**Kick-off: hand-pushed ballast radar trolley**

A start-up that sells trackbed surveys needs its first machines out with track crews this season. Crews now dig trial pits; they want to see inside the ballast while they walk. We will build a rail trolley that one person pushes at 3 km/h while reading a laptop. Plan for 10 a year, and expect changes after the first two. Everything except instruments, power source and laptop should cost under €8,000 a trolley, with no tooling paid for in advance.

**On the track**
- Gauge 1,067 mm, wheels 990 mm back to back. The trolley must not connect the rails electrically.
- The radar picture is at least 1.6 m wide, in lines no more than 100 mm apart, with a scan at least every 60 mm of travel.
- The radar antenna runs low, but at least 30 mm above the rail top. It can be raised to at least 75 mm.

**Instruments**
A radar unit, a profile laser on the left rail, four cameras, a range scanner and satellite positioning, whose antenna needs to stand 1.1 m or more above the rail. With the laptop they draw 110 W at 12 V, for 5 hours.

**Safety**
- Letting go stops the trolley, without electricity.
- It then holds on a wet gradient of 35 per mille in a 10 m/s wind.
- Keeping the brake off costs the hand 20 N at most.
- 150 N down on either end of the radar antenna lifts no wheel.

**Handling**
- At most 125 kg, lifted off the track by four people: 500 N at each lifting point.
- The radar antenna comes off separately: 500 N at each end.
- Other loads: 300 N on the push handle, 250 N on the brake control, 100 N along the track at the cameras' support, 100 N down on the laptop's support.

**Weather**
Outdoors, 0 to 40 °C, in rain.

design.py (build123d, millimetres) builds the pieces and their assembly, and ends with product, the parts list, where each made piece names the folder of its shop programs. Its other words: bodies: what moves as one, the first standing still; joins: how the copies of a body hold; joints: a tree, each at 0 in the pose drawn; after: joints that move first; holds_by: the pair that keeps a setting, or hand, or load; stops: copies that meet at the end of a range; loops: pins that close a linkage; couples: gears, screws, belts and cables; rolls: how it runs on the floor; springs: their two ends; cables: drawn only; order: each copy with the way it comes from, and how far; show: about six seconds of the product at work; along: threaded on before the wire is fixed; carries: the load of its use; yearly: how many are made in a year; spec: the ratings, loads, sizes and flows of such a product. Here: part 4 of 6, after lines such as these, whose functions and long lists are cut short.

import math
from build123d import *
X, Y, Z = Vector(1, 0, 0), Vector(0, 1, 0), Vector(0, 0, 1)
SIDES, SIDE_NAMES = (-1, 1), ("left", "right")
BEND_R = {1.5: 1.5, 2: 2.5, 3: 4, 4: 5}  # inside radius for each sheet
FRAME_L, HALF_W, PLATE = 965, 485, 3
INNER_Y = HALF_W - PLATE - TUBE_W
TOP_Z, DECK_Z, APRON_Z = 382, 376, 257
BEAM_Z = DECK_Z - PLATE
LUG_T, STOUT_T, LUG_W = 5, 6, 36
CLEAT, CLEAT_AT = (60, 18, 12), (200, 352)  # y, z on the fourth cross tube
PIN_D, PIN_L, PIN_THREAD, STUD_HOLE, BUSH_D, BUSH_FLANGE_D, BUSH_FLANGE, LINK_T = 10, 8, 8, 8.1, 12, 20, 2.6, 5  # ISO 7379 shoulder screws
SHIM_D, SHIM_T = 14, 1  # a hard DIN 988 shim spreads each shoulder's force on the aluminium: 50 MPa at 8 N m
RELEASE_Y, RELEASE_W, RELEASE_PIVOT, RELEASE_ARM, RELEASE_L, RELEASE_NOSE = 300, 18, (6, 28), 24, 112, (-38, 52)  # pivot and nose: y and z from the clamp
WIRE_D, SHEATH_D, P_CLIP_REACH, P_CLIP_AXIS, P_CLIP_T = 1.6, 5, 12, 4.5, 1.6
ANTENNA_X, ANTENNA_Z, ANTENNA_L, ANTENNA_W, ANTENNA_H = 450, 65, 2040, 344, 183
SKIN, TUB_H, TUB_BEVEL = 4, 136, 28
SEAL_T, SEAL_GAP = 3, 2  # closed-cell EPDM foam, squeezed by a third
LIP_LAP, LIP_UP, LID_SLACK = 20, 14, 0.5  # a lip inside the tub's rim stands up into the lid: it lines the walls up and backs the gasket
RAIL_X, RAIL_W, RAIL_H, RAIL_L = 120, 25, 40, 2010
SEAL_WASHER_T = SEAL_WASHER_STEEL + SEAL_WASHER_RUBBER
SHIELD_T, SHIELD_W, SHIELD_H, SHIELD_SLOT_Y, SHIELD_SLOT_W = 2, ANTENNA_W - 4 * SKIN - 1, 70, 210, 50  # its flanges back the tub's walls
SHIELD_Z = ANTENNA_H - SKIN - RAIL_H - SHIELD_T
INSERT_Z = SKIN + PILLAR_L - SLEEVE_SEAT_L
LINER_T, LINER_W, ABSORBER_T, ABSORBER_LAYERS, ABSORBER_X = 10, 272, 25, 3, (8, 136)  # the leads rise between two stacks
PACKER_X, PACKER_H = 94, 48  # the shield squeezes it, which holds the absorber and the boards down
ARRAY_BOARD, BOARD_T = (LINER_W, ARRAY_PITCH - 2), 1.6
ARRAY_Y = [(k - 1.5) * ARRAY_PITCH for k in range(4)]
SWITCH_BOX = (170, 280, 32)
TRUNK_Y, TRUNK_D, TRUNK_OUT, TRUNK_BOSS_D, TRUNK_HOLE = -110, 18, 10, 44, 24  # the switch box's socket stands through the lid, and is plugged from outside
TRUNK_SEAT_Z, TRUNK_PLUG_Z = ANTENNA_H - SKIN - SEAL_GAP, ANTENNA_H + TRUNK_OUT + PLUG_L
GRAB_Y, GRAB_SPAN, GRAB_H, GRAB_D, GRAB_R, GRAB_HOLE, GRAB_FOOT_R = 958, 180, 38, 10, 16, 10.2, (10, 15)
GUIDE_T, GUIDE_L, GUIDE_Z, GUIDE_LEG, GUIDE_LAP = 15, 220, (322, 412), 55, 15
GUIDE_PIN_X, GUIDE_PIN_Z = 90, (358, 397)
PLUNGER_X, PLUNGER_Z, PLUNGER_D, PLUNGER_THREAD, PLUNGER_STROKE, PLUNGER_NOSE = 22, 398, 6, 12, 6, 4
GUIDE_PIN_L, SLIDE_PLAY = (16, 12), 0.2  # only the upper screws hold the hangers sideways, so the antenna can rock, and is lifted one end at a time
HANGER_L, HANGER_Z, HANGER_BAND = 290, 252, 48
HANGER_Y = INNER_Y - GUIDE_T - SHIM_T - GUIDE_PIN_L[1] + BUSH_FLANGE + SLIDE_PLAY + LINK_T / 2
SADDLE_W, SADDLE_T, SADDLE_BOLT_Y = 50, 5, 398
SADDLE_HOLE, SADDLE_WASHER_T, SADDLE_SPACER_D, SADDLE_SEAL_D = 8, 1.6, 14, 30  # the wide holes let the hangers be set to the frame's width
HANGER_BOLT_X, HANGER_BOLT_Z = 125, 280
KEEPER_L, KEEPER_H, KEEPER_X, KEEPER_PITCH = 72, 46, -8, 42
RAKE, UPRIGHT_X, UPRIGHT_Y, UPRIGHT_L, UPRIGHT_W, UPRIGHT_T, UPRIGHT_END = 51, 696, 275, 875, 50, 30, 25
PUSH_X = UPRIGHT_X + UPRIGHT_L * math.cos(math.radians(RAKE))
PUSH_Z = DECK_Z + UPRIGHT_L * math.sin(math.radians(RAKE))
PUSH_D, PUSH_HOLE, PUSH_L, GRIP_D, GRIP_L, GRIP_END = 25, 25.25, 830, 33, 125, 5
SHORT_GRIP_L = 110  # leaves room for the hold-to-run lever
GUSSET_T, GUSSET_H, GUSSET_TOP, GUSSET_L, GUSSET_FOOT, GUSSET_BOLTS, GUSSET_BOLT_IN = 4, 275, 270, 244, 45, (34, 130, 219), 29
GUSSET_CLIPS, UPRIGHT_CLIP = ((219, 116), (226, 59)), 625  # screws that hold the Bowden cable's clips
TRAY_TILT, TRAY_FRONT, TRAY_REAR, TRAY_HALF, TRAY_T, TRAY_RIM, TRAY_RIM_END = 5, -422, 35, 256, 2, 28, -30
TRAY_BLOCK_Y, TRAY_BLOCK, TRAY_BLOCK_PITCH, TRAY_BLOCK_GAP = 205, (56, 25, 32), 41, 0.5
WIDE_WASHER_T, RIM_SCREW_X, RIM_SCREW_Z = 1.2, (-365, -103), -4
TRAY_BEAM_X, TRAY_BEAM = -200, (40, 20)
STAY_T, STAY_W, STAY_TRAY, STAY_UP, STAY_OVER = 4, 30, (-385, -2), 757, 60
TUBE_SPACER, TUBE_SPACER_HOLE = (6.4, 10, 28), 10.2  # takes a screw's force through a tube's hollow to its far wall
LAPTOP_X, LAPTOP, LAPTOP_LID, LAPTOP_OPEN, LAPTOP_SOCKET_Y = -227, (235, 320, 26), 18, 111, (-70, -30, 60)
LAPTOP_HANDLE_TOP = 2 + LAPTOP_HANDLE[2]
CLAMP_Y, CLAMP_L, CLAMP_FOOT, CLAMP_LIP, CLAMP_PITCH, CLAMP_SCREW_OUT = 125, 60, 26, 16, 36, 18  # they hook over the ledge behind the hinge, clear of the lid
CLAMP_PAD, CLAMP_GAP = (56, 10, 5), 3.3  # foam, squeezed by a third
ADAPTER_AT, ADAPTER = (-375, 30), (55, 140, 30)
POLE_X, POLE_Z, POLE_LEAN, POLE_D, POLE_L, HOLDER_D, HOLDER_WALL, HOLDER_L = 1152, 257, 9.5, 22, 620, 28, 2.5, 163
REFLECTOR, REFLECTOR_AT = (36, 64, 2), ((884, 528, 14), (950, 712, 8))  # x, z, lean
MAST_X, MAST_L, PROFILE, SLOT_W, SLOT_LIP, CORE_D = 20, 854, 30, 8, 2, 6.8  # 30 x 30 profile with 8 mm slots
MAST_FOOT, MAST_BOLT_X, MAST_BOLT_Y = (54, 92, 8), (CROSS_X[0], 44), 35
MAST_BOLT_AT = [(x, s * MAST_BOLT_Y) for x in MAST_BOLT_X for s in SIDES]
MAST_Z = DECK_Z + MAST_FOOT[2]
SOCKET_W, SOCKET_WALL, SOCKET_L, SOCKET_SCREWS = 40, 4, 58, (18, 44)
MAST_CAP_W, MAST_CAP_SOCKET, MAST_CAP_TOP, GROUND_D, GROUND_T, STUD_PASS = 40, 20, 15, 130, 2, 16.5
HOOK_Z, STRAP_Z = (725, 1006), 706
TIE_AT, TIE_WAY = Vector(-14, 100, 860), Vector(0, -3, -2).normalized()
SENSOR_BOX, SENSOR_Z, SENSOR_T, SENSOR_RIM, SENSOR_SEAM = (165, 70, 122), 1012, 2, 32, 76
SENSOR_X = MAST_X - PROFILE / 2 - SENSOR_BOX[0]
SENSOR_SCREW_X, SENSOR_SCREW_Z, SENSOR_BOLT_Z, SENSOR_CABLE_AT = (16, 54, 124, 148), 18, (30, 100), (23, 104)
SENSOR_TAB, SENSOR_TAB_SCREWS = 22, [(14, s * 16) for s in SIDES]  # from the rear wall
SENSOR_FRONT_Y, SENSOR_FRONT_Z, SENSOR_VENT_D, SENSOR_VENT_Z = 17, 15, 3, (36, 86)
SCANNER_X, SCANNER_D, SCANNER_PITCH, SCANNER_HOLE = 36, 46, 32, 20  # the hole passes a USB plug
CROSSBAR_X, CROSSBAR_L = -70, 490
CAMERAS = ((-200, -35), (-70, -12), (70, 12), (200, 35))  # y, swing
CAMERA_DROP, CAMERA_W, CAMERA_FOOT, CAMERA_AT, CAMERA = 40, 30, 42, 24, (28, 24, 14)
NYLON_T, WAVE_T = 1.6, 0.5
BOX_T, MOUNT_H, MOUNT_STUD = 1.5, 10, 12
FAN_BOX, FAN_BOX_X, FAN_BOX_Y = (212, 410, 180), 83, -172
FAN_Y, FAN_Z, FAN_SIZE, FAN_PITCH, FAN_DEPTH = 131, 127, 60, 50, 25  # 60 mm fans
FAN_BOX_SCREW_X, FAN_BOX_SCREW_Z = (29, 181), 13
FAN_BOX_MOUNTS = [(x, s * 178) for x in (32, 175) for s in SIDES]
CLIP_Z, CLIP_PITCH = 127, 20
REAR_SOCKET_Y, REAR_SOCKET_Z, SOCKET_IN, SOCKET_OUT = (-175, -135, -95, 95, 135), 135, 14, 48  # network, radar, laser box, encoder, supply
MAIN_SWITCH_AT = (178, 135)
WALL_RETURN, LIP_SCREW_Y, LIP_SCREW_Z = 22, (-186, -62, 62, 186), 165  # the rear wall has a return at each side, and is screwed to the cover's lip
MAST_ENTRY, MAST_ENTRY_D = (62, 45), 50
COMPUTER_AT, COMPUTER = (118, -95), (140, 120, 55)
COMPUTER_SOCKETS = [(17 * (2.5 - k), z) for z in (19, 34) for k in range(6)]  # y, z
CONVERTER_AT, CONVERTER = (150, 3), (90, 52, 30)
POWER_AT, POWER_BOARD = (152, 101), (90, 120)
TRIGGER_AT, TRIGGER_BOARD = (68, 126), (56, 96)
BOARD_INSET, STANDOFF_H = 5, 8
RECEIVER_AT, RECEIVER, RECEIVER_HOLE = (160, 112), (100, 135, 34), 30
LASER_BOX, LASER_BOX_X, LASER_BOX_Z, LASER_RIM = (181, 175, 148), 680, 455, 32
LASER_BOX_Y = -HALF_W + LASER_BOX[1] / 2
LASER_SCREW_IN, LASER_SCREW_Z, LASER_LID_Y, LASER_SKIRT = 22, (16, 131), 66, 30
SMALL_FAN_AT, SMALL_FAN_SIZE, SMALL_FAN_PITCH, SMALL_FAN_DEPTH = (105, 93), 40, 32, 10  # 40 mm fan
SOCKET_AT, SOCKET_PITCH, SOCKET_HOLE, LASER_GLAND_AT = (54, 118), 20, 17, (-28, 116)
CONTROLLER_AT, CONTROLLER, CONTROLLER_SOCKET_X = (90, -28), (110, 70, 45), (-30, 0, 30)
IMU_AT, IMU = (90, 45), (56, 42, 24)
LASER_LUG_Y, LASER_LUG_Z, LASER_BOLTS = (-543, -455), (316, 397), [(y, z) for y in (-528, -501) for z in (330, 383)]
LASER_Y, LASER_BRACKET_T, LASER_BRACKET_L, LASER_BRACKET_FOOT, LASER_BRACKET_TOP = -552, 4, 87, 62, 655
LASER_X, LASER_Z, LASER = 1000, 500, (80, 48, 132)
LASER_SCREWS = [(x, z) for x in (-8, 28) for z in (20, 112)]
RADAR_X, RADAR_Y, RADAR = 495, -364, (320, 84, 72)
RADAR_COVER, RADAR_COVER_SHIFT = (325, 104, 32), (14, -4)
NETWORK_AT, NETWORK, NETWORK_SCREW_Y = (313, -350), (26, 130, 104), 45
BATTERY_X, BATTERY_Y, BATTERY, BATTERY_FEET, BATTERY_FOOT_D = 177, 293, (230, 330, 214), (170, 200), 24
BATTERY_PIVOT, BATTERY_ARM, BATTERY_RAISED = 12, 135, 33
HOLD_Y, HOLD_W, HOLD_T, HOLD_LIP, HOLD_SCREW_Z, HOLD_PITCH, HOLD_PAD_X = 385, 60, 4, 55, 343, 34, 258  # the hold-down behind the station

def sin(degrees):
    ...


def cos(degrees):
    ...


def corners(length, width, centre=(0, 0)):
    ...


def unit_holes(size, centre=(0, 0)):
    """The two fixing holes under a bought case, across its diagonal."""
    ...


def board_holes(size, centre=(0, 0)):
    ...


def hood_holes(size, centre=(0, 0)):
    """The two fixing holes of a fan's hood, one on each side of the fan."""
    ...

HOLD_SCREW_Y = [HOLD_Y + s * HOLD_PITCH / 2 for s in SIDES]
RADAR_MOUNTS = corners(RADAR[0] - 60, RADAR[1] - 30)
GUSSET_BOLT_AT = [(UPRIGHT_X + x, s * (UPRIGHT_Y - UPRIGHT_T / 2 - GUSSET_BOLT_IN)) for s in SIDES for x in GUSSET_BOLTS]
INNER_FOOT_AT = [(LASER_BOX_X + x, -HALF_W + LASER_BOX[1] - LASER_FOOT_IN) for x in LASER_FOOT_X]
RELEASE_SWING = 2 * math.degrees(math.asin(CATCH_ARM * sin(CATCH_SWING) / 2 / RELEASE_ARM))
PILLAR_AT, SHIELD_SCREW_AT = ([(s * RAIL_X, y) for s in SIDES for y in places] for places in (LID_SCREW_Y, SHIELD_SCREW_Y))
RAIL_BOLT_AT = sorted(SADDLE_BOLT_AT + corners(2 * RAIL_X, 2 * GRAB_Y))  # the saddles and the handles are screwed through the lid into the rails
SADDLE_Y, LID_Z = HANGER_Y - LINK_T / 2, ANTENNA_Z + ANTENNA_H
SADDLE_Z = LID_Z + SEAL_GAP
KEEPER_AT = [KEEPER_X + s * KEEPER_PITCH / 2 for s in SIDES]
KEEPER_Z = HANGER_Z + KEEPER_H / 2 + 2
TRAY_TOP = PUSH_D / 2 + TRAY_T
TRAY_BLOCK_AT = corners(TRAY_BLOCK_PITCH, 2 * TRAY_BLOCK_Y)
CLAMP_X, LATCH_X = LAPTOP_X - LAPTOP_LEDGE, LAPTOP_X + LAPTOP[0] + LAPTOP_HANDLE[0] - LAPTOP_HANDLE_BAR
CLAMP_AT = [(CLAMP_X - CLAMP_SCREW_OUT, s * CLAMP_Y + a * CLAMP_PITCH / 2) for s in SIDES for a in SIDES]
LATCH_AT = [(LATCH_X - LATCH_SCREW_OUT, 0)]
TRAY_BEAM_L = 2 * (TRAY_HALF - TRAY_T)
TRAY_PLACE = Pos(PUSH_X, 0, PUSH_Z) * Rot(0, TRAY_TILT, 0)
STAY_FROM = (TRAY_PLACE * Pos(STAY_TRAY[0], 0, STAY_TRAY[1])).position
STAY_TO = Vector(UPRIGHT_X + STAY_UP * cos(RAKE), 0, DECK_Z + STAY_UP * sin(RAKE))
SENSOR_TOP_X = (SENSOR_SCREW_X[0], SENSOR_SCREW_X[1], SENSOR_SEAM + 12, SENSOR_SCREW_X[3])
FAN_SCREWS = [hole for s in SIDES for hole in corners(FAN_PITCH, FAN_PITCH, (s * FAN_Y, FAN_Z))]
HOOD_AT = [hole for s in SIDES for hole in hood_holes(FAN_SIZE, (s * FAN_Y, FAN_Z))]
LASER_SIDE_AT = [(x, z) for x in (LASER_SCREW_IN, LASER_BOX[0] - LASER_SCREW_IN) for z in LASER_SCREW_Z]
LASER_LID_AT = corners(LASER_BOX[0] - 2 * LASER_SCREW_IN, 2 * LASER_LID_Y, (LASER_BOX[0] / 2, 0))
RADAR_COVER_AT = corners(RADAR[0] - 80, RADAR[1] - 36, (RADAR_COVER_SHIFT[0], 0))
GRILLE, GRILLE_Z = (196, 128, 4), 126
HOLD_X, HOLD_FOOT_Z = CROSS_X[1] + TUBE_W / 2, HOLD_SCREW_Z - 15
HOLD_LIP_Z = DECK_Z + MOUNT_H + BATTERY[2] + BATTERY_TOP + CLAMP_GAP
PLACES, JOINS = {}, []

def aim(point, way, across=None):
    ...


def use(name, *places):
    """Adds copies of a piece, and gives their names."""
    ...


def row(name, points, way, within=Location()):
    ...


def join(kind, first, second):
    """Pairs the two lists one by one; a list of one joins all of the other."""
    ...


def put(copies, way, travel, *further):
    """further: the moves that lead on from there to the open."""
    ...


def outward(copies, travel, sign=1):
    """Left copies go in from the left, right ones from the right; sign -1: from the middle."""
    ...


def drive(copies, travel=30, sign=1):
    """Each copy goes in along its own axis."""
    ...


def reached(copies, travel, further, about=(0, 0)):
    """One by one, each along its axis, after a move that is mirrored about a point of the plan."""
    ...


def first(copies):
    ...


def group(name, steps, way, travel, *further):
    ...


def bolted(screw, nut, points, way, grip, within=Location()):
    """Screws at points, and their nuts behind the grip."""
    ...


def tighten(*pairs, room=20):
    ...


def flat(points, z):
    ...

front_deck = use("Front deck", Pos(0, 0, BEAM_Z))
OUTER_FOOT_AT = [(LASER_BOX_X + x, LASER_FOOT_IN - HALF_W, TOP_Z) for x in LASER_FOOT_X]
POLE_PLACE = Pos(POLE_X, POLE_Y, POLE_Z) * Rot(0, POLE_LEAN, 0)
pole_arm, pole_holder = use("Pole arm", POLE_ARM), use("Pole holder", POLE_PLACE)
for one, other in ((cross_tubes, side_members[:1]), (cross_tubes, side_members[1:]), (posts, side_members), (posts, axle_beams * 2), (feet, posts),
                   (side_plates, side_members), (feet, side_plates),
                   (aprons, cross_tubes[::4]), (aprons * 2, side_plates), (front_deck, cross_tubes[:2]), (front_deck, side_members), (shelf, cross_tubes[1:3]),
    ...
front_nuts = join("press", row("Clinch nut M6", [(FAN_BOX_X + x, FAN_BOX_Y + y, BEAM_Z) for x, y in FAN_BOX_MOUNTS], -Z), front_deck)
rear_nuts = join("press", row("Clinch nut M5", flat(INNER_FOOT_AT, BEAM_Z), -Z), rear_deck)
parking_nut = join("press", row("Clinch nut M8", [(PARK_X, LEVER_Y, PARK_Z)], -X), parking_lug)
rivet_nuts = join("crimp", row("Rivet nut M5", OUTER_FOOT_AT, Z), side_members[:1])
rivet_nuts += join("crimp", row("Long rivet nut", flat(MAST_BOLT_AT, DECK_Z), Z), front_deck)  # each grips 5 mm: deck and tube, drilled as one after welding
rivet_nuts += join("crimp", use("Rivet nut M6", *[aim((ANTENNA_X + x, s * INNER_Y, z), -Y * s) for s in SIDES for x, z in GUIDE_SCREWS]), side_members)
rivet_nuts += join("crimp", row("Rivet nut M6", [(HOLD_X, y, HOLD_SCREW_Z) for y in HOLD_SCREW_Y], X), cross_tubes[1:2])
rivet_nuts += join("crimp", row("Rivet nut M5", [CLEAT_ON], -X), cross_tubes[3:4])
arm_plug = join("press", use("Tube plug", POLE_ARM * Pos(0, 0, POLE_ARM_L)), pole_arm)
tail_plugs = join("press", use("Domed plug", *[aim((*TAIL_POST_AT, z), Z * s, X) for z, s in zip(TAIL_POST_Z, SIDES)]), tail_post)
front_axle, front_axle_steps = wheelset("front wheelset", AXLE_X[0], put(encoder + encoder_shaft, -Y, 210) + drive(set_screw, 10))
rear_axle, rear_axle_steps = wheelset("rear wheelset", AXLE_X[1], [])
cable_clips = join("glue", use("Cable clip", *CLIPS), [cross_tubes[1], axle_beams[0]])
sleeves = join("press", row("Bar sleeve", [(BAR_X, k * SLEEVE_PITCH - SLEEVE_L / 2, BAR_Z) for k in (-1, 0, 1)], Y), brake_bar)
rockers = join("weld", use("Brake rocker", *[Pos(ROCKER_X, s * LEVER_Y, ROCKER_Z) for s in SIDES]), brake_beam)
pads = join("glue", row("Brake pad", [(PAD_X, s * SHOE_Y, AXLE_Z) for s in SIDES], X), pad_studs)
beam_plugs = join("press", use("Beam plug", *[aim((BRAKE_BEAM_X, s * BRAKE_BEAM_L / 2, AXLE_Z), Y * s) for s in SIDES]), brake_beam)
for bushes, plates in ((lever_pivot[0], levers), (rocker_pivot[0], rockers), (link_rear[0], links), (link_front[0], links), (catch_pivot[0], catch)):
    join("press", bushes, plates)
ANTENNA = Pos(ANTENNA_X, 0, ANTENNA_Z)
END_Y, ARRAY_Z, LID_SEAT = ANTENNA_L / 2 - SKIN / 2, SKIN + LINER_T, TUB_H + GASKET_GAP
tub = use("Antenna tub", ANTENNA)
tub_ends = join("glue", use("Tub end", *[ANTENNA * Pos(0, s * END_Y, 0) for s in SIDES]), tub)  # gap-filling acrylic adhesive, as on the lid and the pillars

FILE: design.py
side_lips = join("glue", use("Side lip", *[ANTENNA * Pos(s * (ANTENNA_W - 3 * SKIN) / 2, 0, TUB_H - LIP_LAP) for s in SIDES]), tub)
end_lips = join("glue", use("End lip", *[ANTENNA * Pos(0, s * (END_Y - SKIN), TUB_H - LIP_LAP) for s in SIDES]), tub_ends)
pillars = join("glue", row("Antenna pillar", flat(PILLAR_AT, SKIN), Z, ANTENNA), tub)
inserts = join("press", row("Insert M6x12", flat(PILLAR_AT, INSERT_Z), Z, ANTENNA), pillars)  # knurled, and pressed in hot
liner = join("glue", use("Antenna liner", ANTENNA * Pos(0, 0, SKIN)), tub)
array_boards = use("Array board", *[ANTENNA * Pos(0, y, ARRAY_Z) for y in ARRAY_Y])
STACKS = [ANTENNA * Pos(0, 0, ARRAY_Z + BOARD_T) * Rot(0, 0, turn) for turn in (180, 0)]  # each lifts out as one block; the leads are plugged in before
stacks = [use("Absorber", *[stack * Pos(0, 0, k * ABSORBER_T) for k in range(ABSORBER_LAYERS)])
          + use("Absorber packer", stack * Pos(PACKER_X, 0, ABSORBER_LAYERS * ABSORBER_T)) for stack in STACKS]
for layers in stacks:
    join("glue", layers[1:], layers[:-1])
shield = use("Antenna shield", ANTENNA * Pos(0, 0, SHIELD_Z))
switch_box = use("Array switch box", ANTENNA * Pos(0, 0, SHIELD_Z + SHIELD_T))
switch_screws = row("Button screw M4x8", flat(unit_holes(SWITCH_BOX), SHIELD_Z), -Z, ANTENNA)
rails = use("Antenna rail", *[ANTENNA * aim((s * RAIL_X, -RAIL_L / 2, SHIELD_Z + SHIELD_T + RAIL_H / 2), Y, -X) for s in SIDES])
rail_nuts = join("crimp", row("Closed rivet nut", flat(RAIL_BOLT_AT, ANTENNA_H - SKIN), Z, ANTENNA), rails)  # the antenna hangs by its rails
rail_nuts += join("crimp", row("Rivet nut M5", flat(SHIELD_SCREW_AT, SHIELD_Z + SHIELD_T), -Z, ANTENNA), rails)
shield_screws = row("Button screw M5x12", flat(SHIELD_SCREW_AT, SHIELD_Z), -Z, ANTENNA)
gasket = join("glue", use("Lid gasket", ANTENNA * Pos(0, 0, TUB_H)), tub)
lid = use("Antenna lid", ANTENNA * Pos(0, 0, LID_SEAT))
lid_ends = join("glue", use("Lid end", *[ANTENNA * Pos(0, s * (END_Y + LID_SLACK), LID_SEAT) for s in SIDES]), lid)
GRABS = [ANTENNA * Pos(0, s * GRAB_Y, ANTENNA_H + SEAL_GAP) for s in SIDES]
grabs = use("Antenna handle", *GRABS)
grab_feet = join("weld", use("Handle foot", *[grab * Rot(0, 0, turn) * Pos(GRAB_SPAN / 2, 0, 0) for grab in GRABS for turn in (180, 0)]), grabs)
trunk_seal = join("glue", row("Trunk seal", [(0, TRUNK_Y, TRUNK_SEAT_Z)], Z, ANTENNA), switch_box)
lid_sleeves = row("Lid sleeve", flat(PILLAR_AT, INSERT_Z), Z, ANTENNA)
lid_washers = row("Sealing washer M6", flat(PILLAR_AT, ANTENNA_H), Z, ANTENNA)
lid_screws = row("Button screw M6x60", flat(PILLAR_AT, ANTENNA_H + SEAL_WASHER_T), Z, ANTENNA)
saddle_spacers = row("Saddle spacer", flat(RAIL_BOLT_AT, ANTENNA_H - SKIN), Z, ANTENNA)
saddle_seals = row("Saddle seal", flat(RAIL_BOLT_AT, ANTENNA_H), Z, ANTENNA)
saddle_washers = row("Saddle washer", flat(RAIL_BOLT_AT, ANTENNA_H + SEAL_GAP + SADDLE_T), Z, ANTENNA)
saddle_screws = row("Button screw M6x25", flat(RAIL_BOLT_AT, ANTENNA_H + SEAL_GAP + SADDLE_T + SADDLE_WASHER_T), Z, ANTENNA)
HANGS = [Pos(ANTENNA_X, 0, 0) * Rot(0, 0, turn) for turn in (0, 180)]  # the right hanger is the left one turned round
HANGER_FACE = -HANGER_Y - LINK_T / 2
saddles = use("Saddle", *[side * Pos(0, -SADDLE_Y, SADDLE_Z) for side in HANGS])
hangers = use("Hanger plate", *[side * Pos(0, -HANGER_Y, HANGER_Z) for side in HANGS])
keepers = use("Keeper plate", *[side * Pos(KEEPER_X, HANGER_FACE - LINK_T / 2, KEEPER_Z) for side in HANGS])
# The nuts are captive in the saddles, so the antenna comes off from outside, with hexagon keys
HANGER_SCREWS = [(10, 20, [(s * HANGER_BOLT_X, HANGER_BOLT_Z) for s in SIDES], HANGER_FACE), (6, 25, [(x, KEEPER_Z) for x in KEEPER_AT], HANGER_FACE - LINK_T)]
hanger_screws = [screw for side in HANGS for d, length, at, face in HANGER_SCREWS
                 for screw in row(f"Button screw M{d}x{length}", [(x, face, z) for x, z in at], -Y, side)]
saddle_nuts = [join("press", [nut for d, _, at, _ in HANGER_SCREWS for nut in row(f"Clinch nut M{d}", [(x, SADDLE_T - SADDLE_Y, z) for x, z in at], Y, side)],
                    [saddle]) for side, saddle in zip(HANGS, saddles)]


def on_guides(name, z, reach):
    return use(name, *[aim((ANTENNA_X + a * GUIDE_PIN_X, s * (INNER_Y - GUIDE_T - reach), z), -Y * s) for s in SIDES for a in SIDES])


guide_shims = [on_guides("Shim", z, 0) for z in GUIDE_PIN_Z]
low_screws, high_screws = (on_guides(name, z, SHIM_T + length) for name, z, length in zip(("Lower guide screw", "Upper guide screw"), GUIDE_PIN_Z, GUIDE_PIN_L))
slide_washers = on_guides("Slide washer", GUIDE_PIN_Z[1], SHIM_T + GUIDE_PIN_L[1] - BUSH_FLANGE)
PLUNGERS = [aim((ANTENNA_X + a * PLUNGER_X, s * INNER_Y, PLUNGER_Z), Y * s, X) for s in SIDES for a in SIDES]
plunger_bodies, plunger_pins = use("Plunger body", *PLUNGERS), use("Plunger pin", *PLUNGERS)
antenna = (tub + tub_ends + side_lips + end_lips + pillars + inserts + liner + array_boards + stacks[0] + stacks[1] + shield + switch_box + switch_screws
           + rails + rail_nuts + shield_screws + gasket + lid + lid_ends + grabs + grab_feet + trunk_seal + lid_sleeves + lid_washers + lid_screws
           + saddle_spacers + saddle_seals + saddle_washers + saddle_screws + saddles + saddle_nuts[0] + saddle_nuts[1] + hangers + keepers + hanger_screws)
antenna_steps = (group("antenna", first(tub) + outward(tub_ends, 10) + put(side_lips, Z, 25) + put(end_lips, Z, 25) + put(pillars, Z, 150) + drive(inserts, 15)
                       + put(liner, Z, 150) + put(array_boards, Z, 140)
                       + [step for side, layers in zip(SIDE_NAMES, stacks)
                          for step in group(f"{side} absorber", first(layers[:1]) + [put([layer], Z, 10)[0] for layer in layers[1:]], Z, 140)]
                       + group("shield", first(shield) + put(switch_box, Z, 10) + drive(switch_screws, 10) + drive(trunk_seal, 65)
                               + [step for side, rail in zip(SIDE_NAMES, rails) for step in
                                  group(f"{side} rail", first([rail]) + drive([nut for nut, on, _ in JOINS if on == rail], 22), Z, 10)]
                               + drive(shield_screws, 14), Z, 90)
                       + drive(lid_sleeves, 46) + put(gasket, Z, 105) + group("lid", first(lid) + outward(lid_ends, 10), Z, 105)
                       + drive(lid_washers, 5) + drive(lid_screws, 62) + drive(saddle_spacers, 10) + drive(saddle_seals, 10)
                       + [step for k, side in enumerate(SIDE_NAMES) for step in
                          group(f"{side} saddle", first([saddles[k]]) + drive(saddle_nuts[k], 10), Z, 10)
                          + group(f"{side} antenna handle", first([grabs[k]]) + put(grab_feet[2 * k:2 * k + 2], -Z, 10), Z, 10)]
                       + drive(saddle_washers, 5) + drive(saddle_screws, 27), -Y, 1550)
                 + put(hangers, Z, 170) + outward(keepers, 60) + drive(hanger_screws, 27) + put(guide_shims[0], Z, 70) + put(guide_shims[1], Z, 30)
                 + drive(slide_washers, 5) + drive(low_screws + high_screws, 175)
                 + [step for plunger in zip(plunger_bodies, plunger_pins) for step in drive(plunger, 30)])

# Laser box and laser head

LASER_PLACE = Pos(LASER_BOX_X, LASER_BOX_Y, LASER_BOX_Z)
LASER_HALF = LASER_BOX[1] / 2
outer_panel, inner_panel = use("Laser box outer panel", LASER_PLACE * Pos(0, -LASER_HALF, 0)), use("Laser box inner panel", LASER_PLACE * Pos(0, LASER_HALF, 0))
foot_screws = row("Button screw M5x12", OUTER_FOOT_AT + flat(INNER_FOOT_AT, DECK_Z), Z, Pos(0, 0, BOX_T))
laser_body = use("Laser box body", LASER_PLACE)
side_nuts = [nut for s in SIDES for nut in row("Clinch nut M4", [(x, s * (LASER_HALF - 2 * BOX_T), z) for x, z in LASER_SIDE_AT], -Y * s, LASER_PLACE)]
laser_nuts = join("press", side_nuts + row("Clinch nut M4", flat(LASER_LID_AT, LASER_BOX[2] - 2 * BOX_T - SEAL_GAP), -Z, LASER_PLACE), laser_body)
laser_side_screws, skirt_screws = ([screw for s in SIDES for screw in
                                    row("Button screw M4x8", [(x, s * out, z) for x, z in LASER_SIDE_AT if z == level], Y * s, LASER_PLACE)]
                                   for level, out in zip(LASER_SCREW_Z, (LASER_HALF, LASER_HALF + BOX_T)))
controller, imu = use("Laser controller", LASER_PLACE * Pos(*CONTROLLER_AT, BOX_T)), use("Inertial sensor", LASER_PLACE * Pos(*IMU_AT, BOX_T))
laser_unit_screws = row("Button screw M4x8", flat(unit_holes(CONTROLLER, CONTROLLER_AT) + unit_holes(IMU, IMU_AT), 0), -Z, LASER_PLACE)
connector = use("Round connector", LASER_PLACE * aim((0, *SOCKET_AT), -X, Y))
connector_bolts = bolted("Button screw M3x10", "Lock nut M3", [(-2.5, y, z) for y, z in corners(SOCKET_PITCH, SOCKET_PITCH, SOCKET_AT)], -X, 2.5 + BOX_T,
                         LASER_PLACE)
laser_gland = bolted("Split gland M20x10", "Split gland nut", [(LASER_BOX[0], *LASER_GLAND_AT)], X, BOX_T, LASER_PLACE)
small_fan = use("Small fan", LASER_PLACE * aim((SMALL_FAN_AT[0], BOX_T - LASER_HALF, SMALL_FAN_AT[1]), Y, X))
small_fan_bolts = bolted("Button screw M3x16", "Lock nut M3", [(x, -LASER_HALF, z) for x, z in corners(SMALL_FAN_PITCH, SMALL_FAN_PITCH, SMALL_FAN_AT)], -Y,
                         BOX_T + SMALL_FAN_DEPTH, LASER_PLACE)
SMALL_HOOD_AT = hood_holes(SMALL_FAN_SIZE, SMALL_FAN_AT)
small_hood = use("Small fan hood", LASER_PLACE * aim((SMALL_FAN_AT[0], -LASER_HALF, SMALL_FAN_AT[1]), -Y, X))
small_hood_nuts = join("press", row("Clinch nut M4", [(x, BOX_T - LASER_HALF, z) for x, z in SMALL_HOOD_AT], Y, LASER_PLACE), outer_panel)
small_hood_screws = row("Button screw M4x8", [(x, -LASER_HALF - BOX_T, z) for x, z in SMALL_HOOD_AT], -Y, LASER_PLACE)
laser_lid = use("Laser box lid", LASER_PLACE * Pos(0, 0, LASER_BOX[2] - BOX_T))
laser_lid_seal = join("glue", use("Laser lid seal", LASER_PLACE * Pos(0, 0, LASER_BOX[2] - BOX_T - SEAL_T)), laser_lid)
laser_lid_spacers = join("press", row("Lid spacer", flat(LASER_LID_AT, LASER_BOX[2] - BOX_T), -Z, LASER_PLACE), laser_lid_seal)
laser_lid_screws = row("Button screw M4x8", flat(LASER_LID_AT, LASER_BOX[2]), Z, LASER_PLACE)
laser_bracket = use("Laser bracket", Pos(FRAME_L + STOUT_T, LASER_Y, LASER_LUG_Z[0]))
laser_bracket_bolts = bolted("Cap screw M5x20", "Lock nut M5", [(FRAME_L, y, z) for y, z in LASER_BOLTS], -X, STOUT_T + LASER_BRACKET_T)
laser_head = use("Laser head", Pos(LASER_X, LASER_Y, LASER_Z))
laser_head_screws = row("Button screw M4x12", [(LASER_X + x, LASER_Y + LASER_BRACKET_T, LASER_Z + z) for x, z in LASER_SCREWS], Y)
laser_steps = (group("outer panel", first(outer_panel) + drive(small_hood_nuts, 6), Z, 10) + put(inner_panel, Z, 10) + drive(foot_screws, 14)
               + group("laser box", first(laser_body) + reached(laser_nuts, 6, -X * 40, (LASER_BOX_X + LASER_BOX[0] / 2, LASER_BOX_Y))
                       + put(controller + imu, Z, 150) + drive(laser_unit_screws, 10)
                       + drive(connector, 15) + tighten(connector_bolts, laser_gland, room=50), Z, 160)
               + drive(laser_side_screws, 10) + drive(small_fan, 15) + tighten(small_fan_bolts)
               + put(small_hood, -Y, 10) + drive(small_hood_screws, 10)
               + group("laser box lid", first(laser_lid) + put(laser_lid_seal, -Z, 35) + drive(laser_lid_spacers, 35), Z, 35)
               + drive(laser_lid_screws + skirt_screws, 10)
               + group("laser", first(laser_bracket) + put(laser_head, -Y, 10) + drive(laser_head_screws, 14), X, 20) + tighten(laser_bracket_bolts))

# Radar unit and network switch

RADAR_PLACE = Pos(RADAR_X, RADAR_Y, DECK_Z + MOUNT_H)
radar = use("Radar unit", RADAR_PLACE)
radar_mounts = row("Rubber mount", flat(RADAR_MOUNTS, -MOUNT_H), Z, RADAR_PLACE)
radar_nuts = row("Lock nut M6", flat(RADAR_MOUNTS, -MOUNT_H - PLATE), -Z, RADAR_PLACE)
radar_cover = use("Radar cover", RADAR_PLACE * Pos(*RADAR_COVER_SHIFT, RADAR[2]))
radar_cover_screws = row("Button screw M4x8", flat(RADAR_COVER_AT, RADAR[2] + BOX_T), Z, RADAR_PLACE)
network = use("Network switch", Pos(*NETWORK_AT, DECK_Z)) + use("Network switch end", Pos(NETWORK_AT[0], NETWORK_AT[1] - NETWORK[1] / 2 - 2, DECK_Z))
network_screws = row("Button screw M4x10", [(NETWORK_AT[0], NETWORK_AT[1] + s * NETWORK_SCREW_Y, BEAM_Z) for s in SIDES], -Z)
network_steps = put(network, Z, 10) + drive(network_screws, 12)
radar_steps = (group("radar", first(radar) + drive(radar_mounts, 14, -1) + put(radar_cover, Z, 35) + drive(radar_cover_screws, 10), Z, 15)
               + put(radar_nuts, -Z, 12, Y * 160))

# Fan box

FAN_PLACE = Pos(FAN_BOX_X, FAN_BOX_Y, DECK_Z + MOUNT_H)
REAR_FACE, FAN_HALF = FAN_BOX[0] - BOX_T, FAN_BOX[1] / 2
box_mounts = row("Rubber mount", flat(FAN_BOX_MOUNTS, -MOUNT_H), Z, FAN_PLACE)
box_mount_nuts = row("Lock nut M6", flat(FAN_BOX_MOUNTS, BOX_T), Z, FAN_PLACE)
box_base, box_cover = use("Fan box base", FAN_PLACE), use("Fan box cover", FAN_PLACE)
box_front = join("weld", use("Fan box front", FAN_PLACE), box_cover)  # TIG stitches on the inside
box_nuts = join("press", [nut for s in SIDES for nut in row("Clinch nut M4", [(x, s * (FAN_HALF - 2 * BOX_T), FAN_BOX_SCREW_Z) for x in FAN_BOX_SCREW_X],
                                                            -Y * s, FAN_PLACE)], box_base)
box_screws = [screw for s in SIDES for screw in row("Button screw M4x8", [(x, s * FAN_HALF, FAN_BOX_SCREW_Z) for x in FAN_BOX_SCREW_X], Y * s, FAN_PLACE)]
box_nuts += join("press", row("Clinch nut M4", [(REAR_FACE - BOX_T, y, LIP_SCREW_Z) for y in LIP_SCREW_Y], -X, FAN_PLACE), box_base)
box_screws += row("Button screw M4x8", [(FAN_BOX[0], y, LIP_SCREW_Z) for y in LIP_SCREW_Y], X, FAN_PLACE)
STANDOFF_AT = board_holes(POWER_BOARD, POWER_AT) + board_holes(TRIGGER_BOARD, TRIGGER_AT)
standoffs = join("press", row("Standoff M3x8", flat(STANDOFF_AT, 0), Z, FAN_PLACE), box_base)
boards = use("Power board", FAN_PLACE * Pos(*POWER_AT, STANDOFF_H)) + use("Trigger board", FAN_PLACE * Pos(*TRIGGER_AT, STANDOFF_H))
board_screws = row("Button screw M3x8", flat(STANDOFF_AT, STANDOFF_H + BOARD_T), Z, FAN_PLACE)
box_units = use("Sensor computer", FAN_PLACE * Pos(*COMPUTER_AT, BOX_T)) + use("Converter", FAN_PLACE * Pos(*CONVERTER_AT, BOX_T))
box_unit_screws = row("Button screw M4x8", flat(unit_holes(COMPUTER, COMPUTER_AT) + unit_holes(CONVERTER, CONVERTER_AT), 0), -Z, FAN_PLACE)
SOCKETS = {"Network socket": "M12 Y-coded, 4 + 4 poles, 6 A", "Radar socket": "M12 L-coded, 5 poles, 16 A", "Signal socket": "M12 A-coded, 12 poles, 1.5 A",
           "Encoder socket": "M12 B-coded, 5 poles, 4 A", "Supply socket": "M16, 2 poles, 16 A"}  # no plug fits another's socket
box_sockets = [row(name, [(REAR_FACE, y, REAR_SOCKET_Z)], X, FAN_PLACE)[0] for name, y in zip(SOCKETS, REAR_SOCKET_Y)]
socket_nuts = row("Gland nut", [(REAR_FACE - BOX_T, y, REAR_SOCKET_Z) for y in REAR_SOCKET_Y], -X, FAN_PLACE)
entry_grommet = use("Large grommet", FAN_PLACE * Pos(*MAST_ENTRY, BOX_T / 2))
main_switch = join("snap", use("Main switch", FAN_PLACE * aim((REAR_FACE, *MAIN_SWITCH_AT), X, Z)), box_base)
fans = use("Fan", *[FAN_PLACE * aim((BOX_T, s * FAN_Y, FAN_Z), X, Y) for s in SIDES])
fan_bolts = bolted("Button screw M4x35", "Lock nut M4", [(0, y, z) for y, z in FAN_SCREWS], -X, BOX_T + FAN_DEPTH, FAN_PLACE)
tie_mount = use("Tie mount", FAN_PLACE * aim((BOX_T, 0, CLIP_Z), X, Y))
tie_screws = row("Button screw M4x8", [(0, s * CLIP_PITCH / 2, CLIP_Z) for s in SIDES], -X, FAN_PLACE)
fan_hoods = use("Fan hood", *[FAN_PLACE * aim((0, s * FAN_Y, FAN_Z), -X, -Y) for s in SIDES])
fan_hood_nuts = join("press", row("Clinch nut M4", [(BOX_T, y, z) for y, z in HOOD_AT], X, FAN_PLACE), box_front)
fan_hood_screws = row("Button screw M4x8", [(-BOX_T, y, z) for y, z in HOOD_AT], -X, FAN_PLACE)
RECEIVER_PLACE = FAN_PLACE * Pos(*RECEIVER_AT, FAN_BOX[2] + SEAL_GAP)
receiver = use("Satellite receiver", RECEIVER_PLACE) + use("Receiver display", RECEIVER_PLACE * Pos(0, 0, RECEIVER[2]))
receiver_seal = join("glue", use("Receiver seal", RECEIVER_PLACE * Pos(0, 0, -SEAL_GAP)), box_cover)
receiver_screws = row("Button screw M4x10", flat(unit_holes(RECEIVER, RECEIVER_AT), FAN_BOX[2] - BOX_T), -Z, FAN_PLACE)
fan_box_steps = (drive(box_mounts, 14)
                 + group("fan box", first(box_base) + drive(box_nuts, 6) + drive(entry_grommet, 10) + drive(standoffs, 10, -1) + put(boards + box_units, Z, 20)
                         + drive(board_screws + box_unit_screws, 10) + drive(box_sockets + main_switch, 20) + drive(socket_nuts, 20), Z, 40)
                 + drive(box_mount_nuts, 14)
                 + group("fan box cover", first(box_cover) + put(box_front, -X, 10) + drive(fan_hood_nuts, 6) + drive(fans + tie_mount, 20)
                         + tighten(fan_bolts) + drive(tie_screws, 10) + put(fan_hoods, -X, 10) + drive(fan_hood_screws, 10)
                         + put(receiver_seal, Z, 5) + put(receiver, Z, 10) + drive(receiver_screws, 12), Z, 185) + drive(box_screws, 10))

# Handle and tray

UPRIGHTS = [Pos(UPRIGHT_X, s * UPRIGHT_Y, DECK_Z) * Rot(0, 90 - RAKE, 0) for s in SIDES]
UPRIGHT_IN, UPRIGHT_OUT = UPRIGHT_Y - UPRIGHT_T / 2, UPRIGHT_Y + UPRIGHT_T / 2
push_bar = use("Push bar", aim((PUSH_X, -PUSH_L / 2, PUSH_Z), Y))
uprights = join("weld", use("Left upright", UPRIGHTS[0]) + use("Right upright", UPRIGHTS[1]), push_bar)
gussets = join("weld", use("Left gusset", Pos(UPRIGHT_X, -UPRIGHT_IN, DECK_Z)) + use("Right gusset", Pos(UPRIGHT_X, UPRIGHT_IN, DECK_Z)), uprights)
crush_tube = join("weld", use("Crush tube", UPRIGHTS[1] * aim((0, -UPRIGHT_T / 2, STAY_UP), Y)), uprights[1:])
upright_plugs = join("press", use("Tube plug", *[upright * Pos(0, 0, UPRIGHT_L + UPRIGHT_END) for upright in UPRIGHTS]), uprights)
grips = join("press", [use(name, aim((PUSH_X, s * (PUSH_L / 2 + GRIP_END - length), PUSH_Z), Y * s))[0]
                       for name, s, length in zip(("Grip", "Short grip"), SIDES, (GRIP_L, SHORT_GRIP_L))], push_bar)
RELEASE_PLACE = Pos(PUSH_X, RELEASE_Y, PUSH_Z) * Rot(0, 90 - RAKE, 0)  # the lever faces the palm, and stands 66 mm from the grip's far side there
RELEASE_HINGE = RELEASE_PLACE * Pos(0, *RELEASE_PIVOT) * Rot(RELEASE_SWING, 0, 0)
release_bracket, release_lever = join("clamp", use("Release bracket", RELEASE_PLACE), push_bar), use("Release lever", RELEASE_HINGE)
P_CLIPS = [UPRIGHTS[1] * aim((0, UPRIGHT_T / 2, UPRIGHT_CLIP), Y, -Z), *[aim((UPRIGHT_X + x, UPRIGHT_IN, DECK_Z + z), Y, -Z) for x, z in GUSSET_CLIPS]]
p_clips, clip_spacer = use("P-clip", *P_CLIPS), use("Tube spacer", P_CLIPS[0] * Pos(0, 0, -TUBE_SPACER[2]))

clip_bolts = [bolted(screw, "Lock nut M5", [(0, 0, -t)], -Z, t + P_CLIP_T, clip)
              for clip, screw, t in zip(P_CLIPS, ("Button screw M5x40", "Button screw M5x16", "Button screw M5x16"), (UPRIGHT_T, GUSSET_T, GUSSET_T))]
REFLECTOR_Y = (UPRIGHT_IN - GUSSET_T - REFLECTOR[2] / 2, UPRIGHT_OUT + REFLECTOR[2] / 2)
reflectors = join("glue", use("Reflector", *[Pos(x, y, z) * Rot(0, lean, 0) for (x, z, lean), y in zip(REFLECTOR_AT, REFLECTOR_Y)]), [gussets[1], uprights[1]])
gusset_bolts = bolted("Hex bolt M8x20", "Lock nut M8", flat(GUSSET_BOLT_AT, DECK_Z + GUSSET_T), Z, GUSSET_T + PLATE)
tray = use("Tray", TRAY_PLACE)
TRAY_UP = Plane(TRAY_PLACE).z_dir
tray_beam = join("weld", use("Tray beam", TRAY_PLACE * aim((TRAY_BEAM_X, -TRAY_BEAM_L / 2, PUSH_D / 2 - BEND_R[TRAY_T] - TRAY_BEAM[1] / 2), Y, -X)), tray)
tray_nuts = join("press", row("Clinch nut M4", flat(CLAMP_AT, PUSH_D / 2), -Z, TRAY_PLACE) + row("Clinch nut M5", flat(LATCH_AT, PUSH_D / 2), -Z, TRAY_PLACE), tray)
tray_cleats = use("Cable cleat", *[TRAY_PLACE * aim((x, TRAY_T - TRAY_HALF, RIM_SCREW_Z), Y, X) for x in RIM_SCREW_X])  # for spare leads
cleat_bolts = bolted("Button screw M5x25", "Lock nut M5", [(x, -TRAY_HALF, RIM_SCREW_Z) for x in RIM_SCREW_X], -Y, TRAY_T + CLEAT[2], TRAY_PLACE)
tray_blocks = use("Tray block", *[TRAY_PLACE * aim((0, s * TRAY_BLOCK_Y + TRAY_BLOCK[1] / 2, 0), -Y, X) for s in SIDES])
TRAY_GRIP = TRAY_T + TRAY_BLOCK_GAP + TRAY_BLOCK[2]
tray_washers = row("Wide washer", flat(TRAY_BLOCK_AT, TRAY_TOP - TRAY_GRIP), -Z, TRAY_PLACE)
tray_bolts = bolted("Cap screw M5x45", "Lock nut M5", flat(TRAY_BLOCK_AT, TRAY_TOP), Z, TRAY_GRIP + WIDE_WASHER_T, TRAY_PLACE)
STAY_WAY = (STAY_TO - STAY_FROM).normalized()
stay = use("Tray stay", aim(STAY_FROM + Y * (UPRIGHT_IN - STAY_T / 2), STAY_WAY.cross(Y), STAY_WAY))
stay_bolts = (bolted("Button screw M6x16", "Lock nut M6", [STAY_FROM + Y * UPRIGHT_IN], Y, STAY_T + TRAY_T),
              bolted("Hex bolt M8x50", "Wing nut M8", [STAY_TO + Y * UPRIGHT_OUT], Y, UPRIGHT_T + STAY_T + WAVE_T))
stay_washer = row("Wave washer M8", [STAY_TO + Y * (UPRIGHT_IN - STAY_T)], -Y)
LAPTOP_PLACE = TRAY_PLACE * Pos(LAPTOP_X, 0, TRAY_TOP)
LID_HINGE = LAPTOP_PLACE * Pos(LAPTOP_LID / 2, 0, LAPTOP[2] + LAPTOP_LID / 2)
laptop, laptop_lid = use("Laptop", LAPTOP_PLACE), use("Laptop lid", LID_HINGE * Rot(0, -LAPTOP_OPEN, 0))
HOOKS = [TRAY_PLACE * Pos(x, y, TRAY_TOP) * Rot(0, 0, 90) for x, y in ((CLAMP_X, -CLAMP_Y), (CLAMP_X, CLAMP_Y), (LATCH_X, 0))]
clamps = use("Laptop clamp", *HOOKS[:2]) + use("Laptop latch", HOOKS[2])
clamp_pads = join("glue", use("Clamp pad", *[place * Pos(0, TRAY_T - CLAMP_LIP + CLAMP_PAD[1] / 2, height + CLAMP_GAP - CLAMP_PAD[2])
                                             for place, height in zip(HOOKS, (LAPTOP[2], LAPTOP[2], LAPTOP_HANDLE_TOP))]), clamps)
latch_screw = row("Thumb screw M5", flat(LATCH_AT, TRAY_TOP + TRAY_T), Z, TRAY_PLACE)
padded = [group(f"clamp {k + 1}", first([clamp]) + put([pad], -TRAY_UP, 5), TRAY_UP, 35) for k, (clamp, pad) in enumerate(zip(clamps, clamp_pads))]
clamp_screws = row("Button screw M4x8", flat(CLAMP_AT, TRAY_TOP + TRAY_T), Z, TRAY_PLACE)
adapter = use("Laptop adapter", TRAY_PLACE * Pos(*ADAPTER_AT, TRAY_TOP))
adapter_screws = row("Button screw M4x8", flat(unit_holes(ADAPTER, ADAPTER_AT), PUSH_D / 2), -Z, TRAY_PLACE)
pole = join("rests", use("Marker pole", POLE_PLACE * Pos(0, 0, HOLDER_L)), pole_holder)
handle_steps = (group("handle", first(push_bar) + outward(uprights, 160) + outward(gussets, 10, -1) + put(crush_tube, Y, 35) + drive(upright_plugs, 15)
                      + put(release_bracket + release_lever, Y, 130) + outward(grips, 125) + put(reflectors[:1], -Y, 5) + put(reflectors[1:], Y, 5)
                      + drive(clip_spacer, 30) + put(p_clips, Y, 10) + tighten(*clip_bolts), Z, 250)
                + drive(gusset_bolts[0], 22) + put(gusset_bolts[1], -Z, 80, -X * 90)
                + group("tray", first(tray) + put(tray_beam, -TRAY_UP, 30) + drive(tray_nuts, 6) + put(adapter, TRAY_UP, 10) + drive(adapter_screws, 10)
                        + drive(tray_cleats, 10) + tighten(cleat_bolts), TRAY_UP, 40) + put(tray_blocks, -TRAY_UP, 30)
                + drive(tray_washers, 5) + tighten(tray_bolts) + put(stay, -X, 120) + drive(stay_washer, 5) + tighten(stay_bolts[1])
                + drive(stay_bolts[0][0], 18) + put(stay_bolts[0][1], -Y, 20, -TRAY_UP * 50)
                + padded[0] + padded[1] + drive(clamp_screws, 10) + put(laptop + laptop_lid, Plane(TRAY_PLACE).x_dir, 20, TRAY_UP * 40)
                + padded[2] + drive(latch_screw, 12) + drive(pole, HOLDER_L + 5))

# Mast

MAST_FRONT, MAST_TOP = MAST_X - PROFILE / 2, MAST_Z + MAST_L
CROSSBAR_Z, CROSSBAR_FRONT = SENSOR_Z - PROFILE / 2, CROSSBAR_X - PROFILE / 2


def in_slot(screw, points, way, grip, slot):
    """Screws through a grip that lies on a profile's face at points, and their slot nuts."""
    return row(screw, [Vector(p) + way * grip for p in points], way), use("Slot nut", *[aim(Vector(p) - way * SLOT_LIP, way, slot) for p in points])


mast_foot = use("Mast foot", Pos(MAST_FOOT[0] / 2, 0, DECK_Z))
socket = join("weld", use("Mast socket", Pos(MAST_FRONT + SOCKET_W / 2 - SOCKET_WALL, 0, MAST_Z)), mast_foot)
mast_bolts = row("Cap screw M6x25", flat(MAST_BOLT_AT, MAST_Z), Z)
mast = use("Mast", Pos(MAST_X, 0, MAST_Z))
socket_screws = in_slot("Button screw M6x12", [(MAST_FRONT, 0, MAST_Z + z) for z in SOCKET_SCREWS], -X, SOCKET_WALL, Z)
sensor_screws = in_slot("Button screw M6x10", [(MAST_FRONT, 0, SENSOR_Z + z) for z in SENSOR_BOLT_Z], -X, SENSOR_T, Z)
hooks = use("Corner bracket", *[aim((MAST_X, -PROFILE / 2, z), Z, -Y) for z in HOOK_Z])
hook_screws = in_slot("Button screw M6x12", [(MAST_X, -PROFILE / 2, z + SENSOR_SCREW_Z) for z in HOOK_Z], -Y, 4, Z)
stud, mast_cap = use("Antenna stud", Pos(MAST_X, 0, MAST_TOP)), use("Mast cap", aim((MAST_X, 0, MAST_TOP + MAST_CAP_TOP), -Z, X))
ground_plate = use("Ground plate", Pos(MAST_X, 0, MAST_TOP + MAST_CAP_TOP))
satellite_antenna = use("Satellite antenna", Pos(MAST_X, 0, MAST_TOP + MAST_CAP_TOP + GROUND_T))
strap = join("tie", use("Cable strap", Pos(MAST_X, 0, STRAP_Z)), mast)
cable_tie = use("Cable tie", aim(TIE_AT - TIE_WAY * 9, TIE_WAY))
SENSOR_PLACE, SENSOR_HALF = Pos(SENSOR_X, 0, SENSOR_Z), SENSOR_BOX[1] / 2
sensor_tray, sensor_hood = use("Sensor tray", SENSOR_PLACE), use("Sensor hood", SENSOR_PLACE * Pos(SENSOR_BOX[0], 0, SENSOR_BOX[2]) * Rot(0, 180, 0))
LOW_AT, HIGH_AT = [(x, SENSOR_SCREW_Z) for x in SENSOR_SCREW_X], [(x, SENSOR_BOX[2] - SENSOR_SCREW_Z) for x in SENSOR_TOP_X]
low_nuts, high_nuts, bar_nuts = ([nut for s in SIDES for nut in row(name, [(x, s * (SENSOR_HALF - 2 * SENSOR_T), z) for x, z in at], -Y * s, SENSOR_PLACE)]
                                 for name, at in (("Clinch nut M3", LOW_AT), ("Clinch nut M3", HIGH_AT),
                                                  ("Clinch nut M6", [(CROSSBAR_X - SENSOR_X, SENSOR_SCREW_Z)])))
TAB_AT = [(SENSOR_BOX[0] - x, y) for x, y in SENSOR_TAB_SCREWS]
tab_nuts = row("Clinch nut M3", flat(TAB_AT, SENSOR_BOX[2] - 2 * SENSOR_T), -Z, SENSOR_PLACE)
FRONT_AT = [(0, s * SENSOR_FRONT_Y, SENSOR_FRONT_Z) for s in SIDES]
tab_nuts += row("Clinch nut M3", [(2 * SENSOR_T, y, z) for _, y, z in FRONT_AT], X, SENSOR_PLACE)
hood_screws = row("Button screw M3x8", flat(TAB_AT, SENSOR_BOX[2]), Z, SENSOR_PLACE) + row("Button screw M3x8", FRONT_AT, -X, SENSOR_PLACE)
join("press", low_nuts + bar_nuts + tab_nuts, sensor_tray)
join("press", high_nuts, sensor_hood)
sensor_panels = [panel for name, x in (("Sensor front panel", 0), ("Sensor rear panel", SENSOR_SEAM))
                 for panel in use(name, *[SENSOR_PLACE * Pos(x, s * (SENSOR_HALF - SENSOR_T / 2), 0) for s in SIDES])]
panel_screws = [screw for s in SIDES for screw in row("Button screw M3x8", [(x, s * SENSOR_HALF, z) for x, z in LOW_AT + HIGH_AT], Y * s, SENSOR_PLACE)]
grommet = use("Grommet", SENSOR_PLACE * aim((SENSOR_BOX[0] - SENSOR_T / 2, *SENSOR_CABLE_AT), X))
scanner = use("Scanner", SENSOR_PLACE * Pos(SCANNER_X, 0, 0))
scanner_screws = row("Button screw M3x8", [(SCANNER_X + s * SCANNER_PITCH / 2, 0, SENSOR_T) for s in SIDES], Z, SENSOR_PLACE)
cross_bar = use("Cross bar", aim((CROSSBAR_X, -CROSSBAR_L / 2, CROSSBAR_Z), Y, X))
bar_caps = join("press", use("Profile cap", *[aim((CROSSBAR_X, s * CROSSBAR_L / 2, CROSSBAR_Z), Y * s, X) for s in SIDES]), cross_bar)
bar_brackets = use("Corner bracket", *[aim((CROSSBAR_X, s * SENSOR_HALF, SENSOR_Z), Z, Y * s) for s in SIDES])
bracket_screws = in_slot("Button screw M6x12", [(CROSSBAR_X, s * (SENSOR_HALF + SENSOR_SCREW_Z), SENSOR_Z) for s in SIDES], Z, 4, Y)
bar_screws = use("Button screw M6x12", *[aim((CROSSBAR_X, s * (SENSOR_HALF + 4), SENSOR_Z + SENSOR_SCREW_Z), Y * s) for s in SIDES])
SWING_AT = [Vector(CROSSBAR_FRONT, y, CROSSBAR_Z) for y, _ in CAMERAS]
SWINGS = [Pos(CROSSBAR_FRONT - NYLON_T, y, CROSSBAR_Z) * Rot(swing, 0, 0) for y, swing in CAMERAS]
CAMERA_LIMIT = math.degrees(math.acos(PROFILE / 2 / math.hypot(CAMERA_DROP - 0.15, CAMERA_W / 2)) - math.atan2(CAMERA_W / 2, CAMERA_DROP))
swing_screws = in_slot("Cap screw M6x12", SWING_AT, -X, NYLON_T + SENSOR_T + WAVE_T, Y)
friction_washers, wave_washers = row("Nylon washer M6", SWING_AT, -X), row("Wave washer M6", [p - X * (NYLON_T + SENSOR_T) for p in SWING_AT], -X)
camera_brackets = use("Camera bracket", *SWINGS)
cameras = use("Camera", *[swing * Pos(CAMERA_AT, 0, -CAMERA_DROP - SENSOR_T) for swing in SWINGS])
camera_screws = use("Camera screw", *[swing * Pos(CAMERA_AT, 0, -CAMERA_DROP) for swing in SWINGS])
cross_bar_steps = (first(cross_bar) + outward(swing_screws[1] + bracket_screws[1], 230) + drive(bar_caps, 12) + put(bar_brackets, Z, 10)
                   + drive(bracket_screws[0], 14) + drive(friction_washers, 5)
                   + [step for k in range(len(CAMERAS)) for step in group(f"camera {k + 1}", first([camera_brackets[k]]) + drive([cameras[k]], 10, -1)
                       + drive([camera_screws[k]], 12), -X, 60)]
                   + drive(wave_washers, 5) + drive(swing_screws[0], 14))
mast_steps = (group("mast foot", first(mast_foot) + put(socket, Z, 10), Z, 10) + drive(mast_bolts, 27)
              + group("mast", first(mast) + put(socket_screws[1], -Z, 60) + put(sensor_screws[1] + hook_screws[1], Z, 510) + put(hooks, -Y, 10)
                      + drive(hook_screws[0], 14)
                      + group("sensor tray", first(sensor_tray) + reached(low_nuts + bar_nuts, 6, Z * 30) + drive(tab_nuts, 6) + drive(grommet, 10)
                              + put(scanner, -Z, 20) + drive(scanner_screws, 10), -X, 20) + reached(sensor_screws[0], 30, Z * 10)
                      + group("sensor hood", first(sensor_hood) + drive(high_nuts, 6), -X, 170) + drive(hood_screws, 10) + outward(sensor_panels, 10)
                      + drive(panel_screws, 10)
                      + group("cross bar", cross_bar_steps, -Z, 40) + drive(bar_screws, 14)
                      + drive(stud, 20) + put(mast_cap, Z, 55) + put(ground_plate, Z, 20) + drive(satellite_antenna, 20), Z, 65)
              + drive(socket_screws[0], 14) + [{"put": strap + cable_tie, "in_place": "wound"}])

# Battery station

BATTERY_PLACE = Pos(BATTERY_X, BATTERY_Y, DECK_Z)
HANDLE_HINGE = BATTERY_PLACE * Pos(BATTERY_PIVOT, 0, MOUNT_H + BATTERY[2] + 9)
battery_mat = join("glue", use("Battery mat", BATTERY_PLACE), front_deck)
battery = join("rests", use("Battery station", BATTERY_PLACE), front_deck)
grilles = use("Battery grille", *[BATTERY_PLACE * aim((0, s * (BATTERY[1] / 2 - GRILLE[2]), GRILLE_Z), Y * s, X) for s in SIDES])
battery_handle = use("Battery handle", HANDLE_HINGE * Rot(0, BATTERY_RAISED, 0))
pivot_caps = [row("Battery pivot cap", [(0, s * (BATTERY[1] / 2 - 15), 0)], Y * s, HANDLE_HINGE)[0] for s in SIDES]
hold_down = use("Battery hold-down", Pos(HOLD_X, HOLD_Y, HOLD_FOOT_Z))
hold_pad = join("glue", use("Clamp pad", Pos(HOLD_PAD_X, HOLD_Y, HOLD_LIP_Z - CLAMP_PAD[2]) * Rot(0, 0, 90)), hold_down)
hold_screws = row("Thumb screw M6", [(HOLD_X + HOLD_T, y, HOLD_SCREW_Z) for y in HOLD_SCREW_Y], X)
battery_steps = (put(battery_mat, Z, 10) + put(battery + grilles + battery_handle + pivot_caps, Z, 30)
                 + group("hold-down", first(hold_down) + put(hold_pad, -Z, 5), Z, 60) + drive(hold_screws, 18))

# Electrics. Nothing is driven, so there is no stop button: the brake goes on by its springs when the lever on the right grip is let go.
# The station cuts off an outlet above 10 A. The fan box and the laser box have open outlet slots, and are not sealed against driven rain;
# the boards are varnished. The leads on the fan box's cover have loops, so that it lifts off while they are plugged in.
#   12 V 10 A, station outlet 1 -> 7 mm cable -> main switch (in the plus core) -> power board, which fuses five branches:
#     7.5 A  converter -> 24 V 3 A rail -> radar cable (radar 30 W, and 6 W on down the trunk to the array switch box)
#                                       -> laser box cable (controller and head 8 W, inertial sensor 1 W, fan 1 W)
#     4 A  sensor computer 20 W -> 5 V USB leads up the mast (four cameras 1.5 W each, scanner 2.5 W)
#     2 A  network switch 3 W, in one cable with the computer's network pairs; the radar and the laptop plug into it
#     2 A  satellite receiver 2 W, which feeds its antenna through the coaxial lead
#     2 A  trigger board -> two fans 1.5 W each; 5 V 0.1 A rail -> encoder
#   12 V 10 A, station outlet 2 -> laptop adapter -> 19 V 3.4 A -> laptop
# Data:
#   encoder A and B, and the receiver's pulse a second -> trigger board -> trigger and direction in the radar and laser box cables
#   trigger board <-> sensor computer, by a USB serial lead: it sends each trigger's count and time, and takes the step and the wheel's calibration
#   laser box cable, 12 cores: 24 V (2), trigger and direction (2), the controller's Ethernet (4) and the inertial sensor's RS-422 (4) -> sensor computer
#   cameras, scanner and receiver -> sensor computer; sensor computer and radar -> network switch -> laptop
# Poles of the fan box's sockets, each of another coding:
#   network, Y: 1 to 4 Ethernet, 5 and 6 +12 V, 7 and 8 0 V
#   radar, L: 1 +24 V, 2 trigger, 3 0 V, 4 direction, 5 screen
#   laser box (signal), A: 1 +24 V, 2 0 V, 3 trigger, 4 direction, 5 to 8 Ethernet, 9 to 12 RS-422
#   encoder, B: 1 +5 V, 2 A, 3 0 V, 4 B, 5 screen
#   supply, M16: 1 +12 V, 2 0 V
# On the trigger board 12 V comes in on a VH plug and goes out on the fans' two-pole XH plugs; every signal lead has a wider plug than these.
# No lead is cut to be laid: the trunk plugs in above the antenna's lid, the laser head's passes a split gland, and the scanner's a slot with a split grommet.

WORLD = Location()
BLACK, GREY, RED, BROWN = "black rubber", "light grey rubber", "red rubber", "#b98a5a plastic"


def cable(d, finish, *route):
    """A route is a list of points, each with or without a direction. A Location or a body's name holds for the points after it."""
    body, within, stops = "frame", WORLD, []
    for item in route:
        if isinstance(item, str):
            body = item
        elif isinstance(item, Location):
            within = item
        else:
            point, way = item if len(item) == 2 else (item, None)
            at = (within * Pos(point)).position
            stops.append((body, at, (within * Pos(Vector(point) + way)).position - at if way else None))
    path = []
    for k, (body, at, way) in enumerate(stops):
        way = way or (at - stops[k - 1][1]).normalized() + (stops[k + 1][1] - at).normalized()
        path.append([body, [round(v, 2) for v in at], [round(v, 3) for v in way.normalized()]])
    return {"d": d, "finish": finish, "through": path}


def out_of_box(k):
    """From a plug on the fan box's rear wall."""
    return FAN_PLACE, ((REAR_FACE + SOCKET_OUT, REAR_SOCKET_Y[k], REAR_SOCKET_Z), X), WORLD


def to_socket(k, side=0, up=0):
    """A lead's last stretch, to the back of that socket."""
    y, z = REAR_SOCKET_Y[k] + side, REAR_SOCKET_Z + up
    return (REAR_FACE - 50, y, z - 12), ((REAR_FACE - SOCKET_IN, y, z), X)


def from_socket(k, side=0, up=0):
    return (REAR_FACE - SOCKET_IN, REAR_SOCKET_Y[k] + side, REAR_SOCKET_Z + up), -X


def plug(board, at, way=Z):
    return (board[0] + at[0], board[1] + at[1], STANDOFF_H + BOARD_T + 11), way


def coil(centre, radius, turns, start, rise, slope):
    """Spare length, as points a quarter turn apart."""
    return [((centre[0] + radius * cos(a), centre[1] + radius * sin(a), centre[2] + rise * k / 4 + slope * radius * cos(a)),
             Vector(-sin(a), cos(a), -slope * sin(a)))
            for k in range(round(4 * turns) + 1) for a in [start + 90 * k]]


def down_the_mast(k):
    """Under the strap, under the fan box, and up through its floor."""
    y = 5 * (k - 2.5)
    return (WORLD, ((-2, y, 790), -Z), ((-2, y, STRAP_Z - 20), -Z), (-6, y - 22, 590), (8, y - 62, 500), (32, y - 104, 425),
            ((78, y - 127, DECK_Z + MOUNT_H / 2), X),
            FAN_PLACE, ((MAST_ENTRY[0] - 22, MAST_ENTRY[1] + y, -MOUNT_H / 2), X), ((MAST_ENTRY[0], MAST_ENTRY[1] + y, 17), Z))


def to_computer(k):
    y, z = COMPUTER_AT[1] + COMPUTER_SOCKETS[k][0], BOX_T + COMPUTER_SOCKETS[k][1]
    return (20, y + 50, 58 + 3 * k), (14, y + 20, z + 12), ((COMPUTER_AT[0] - COMPUTER[0] / 2 - 3, y, z), X)
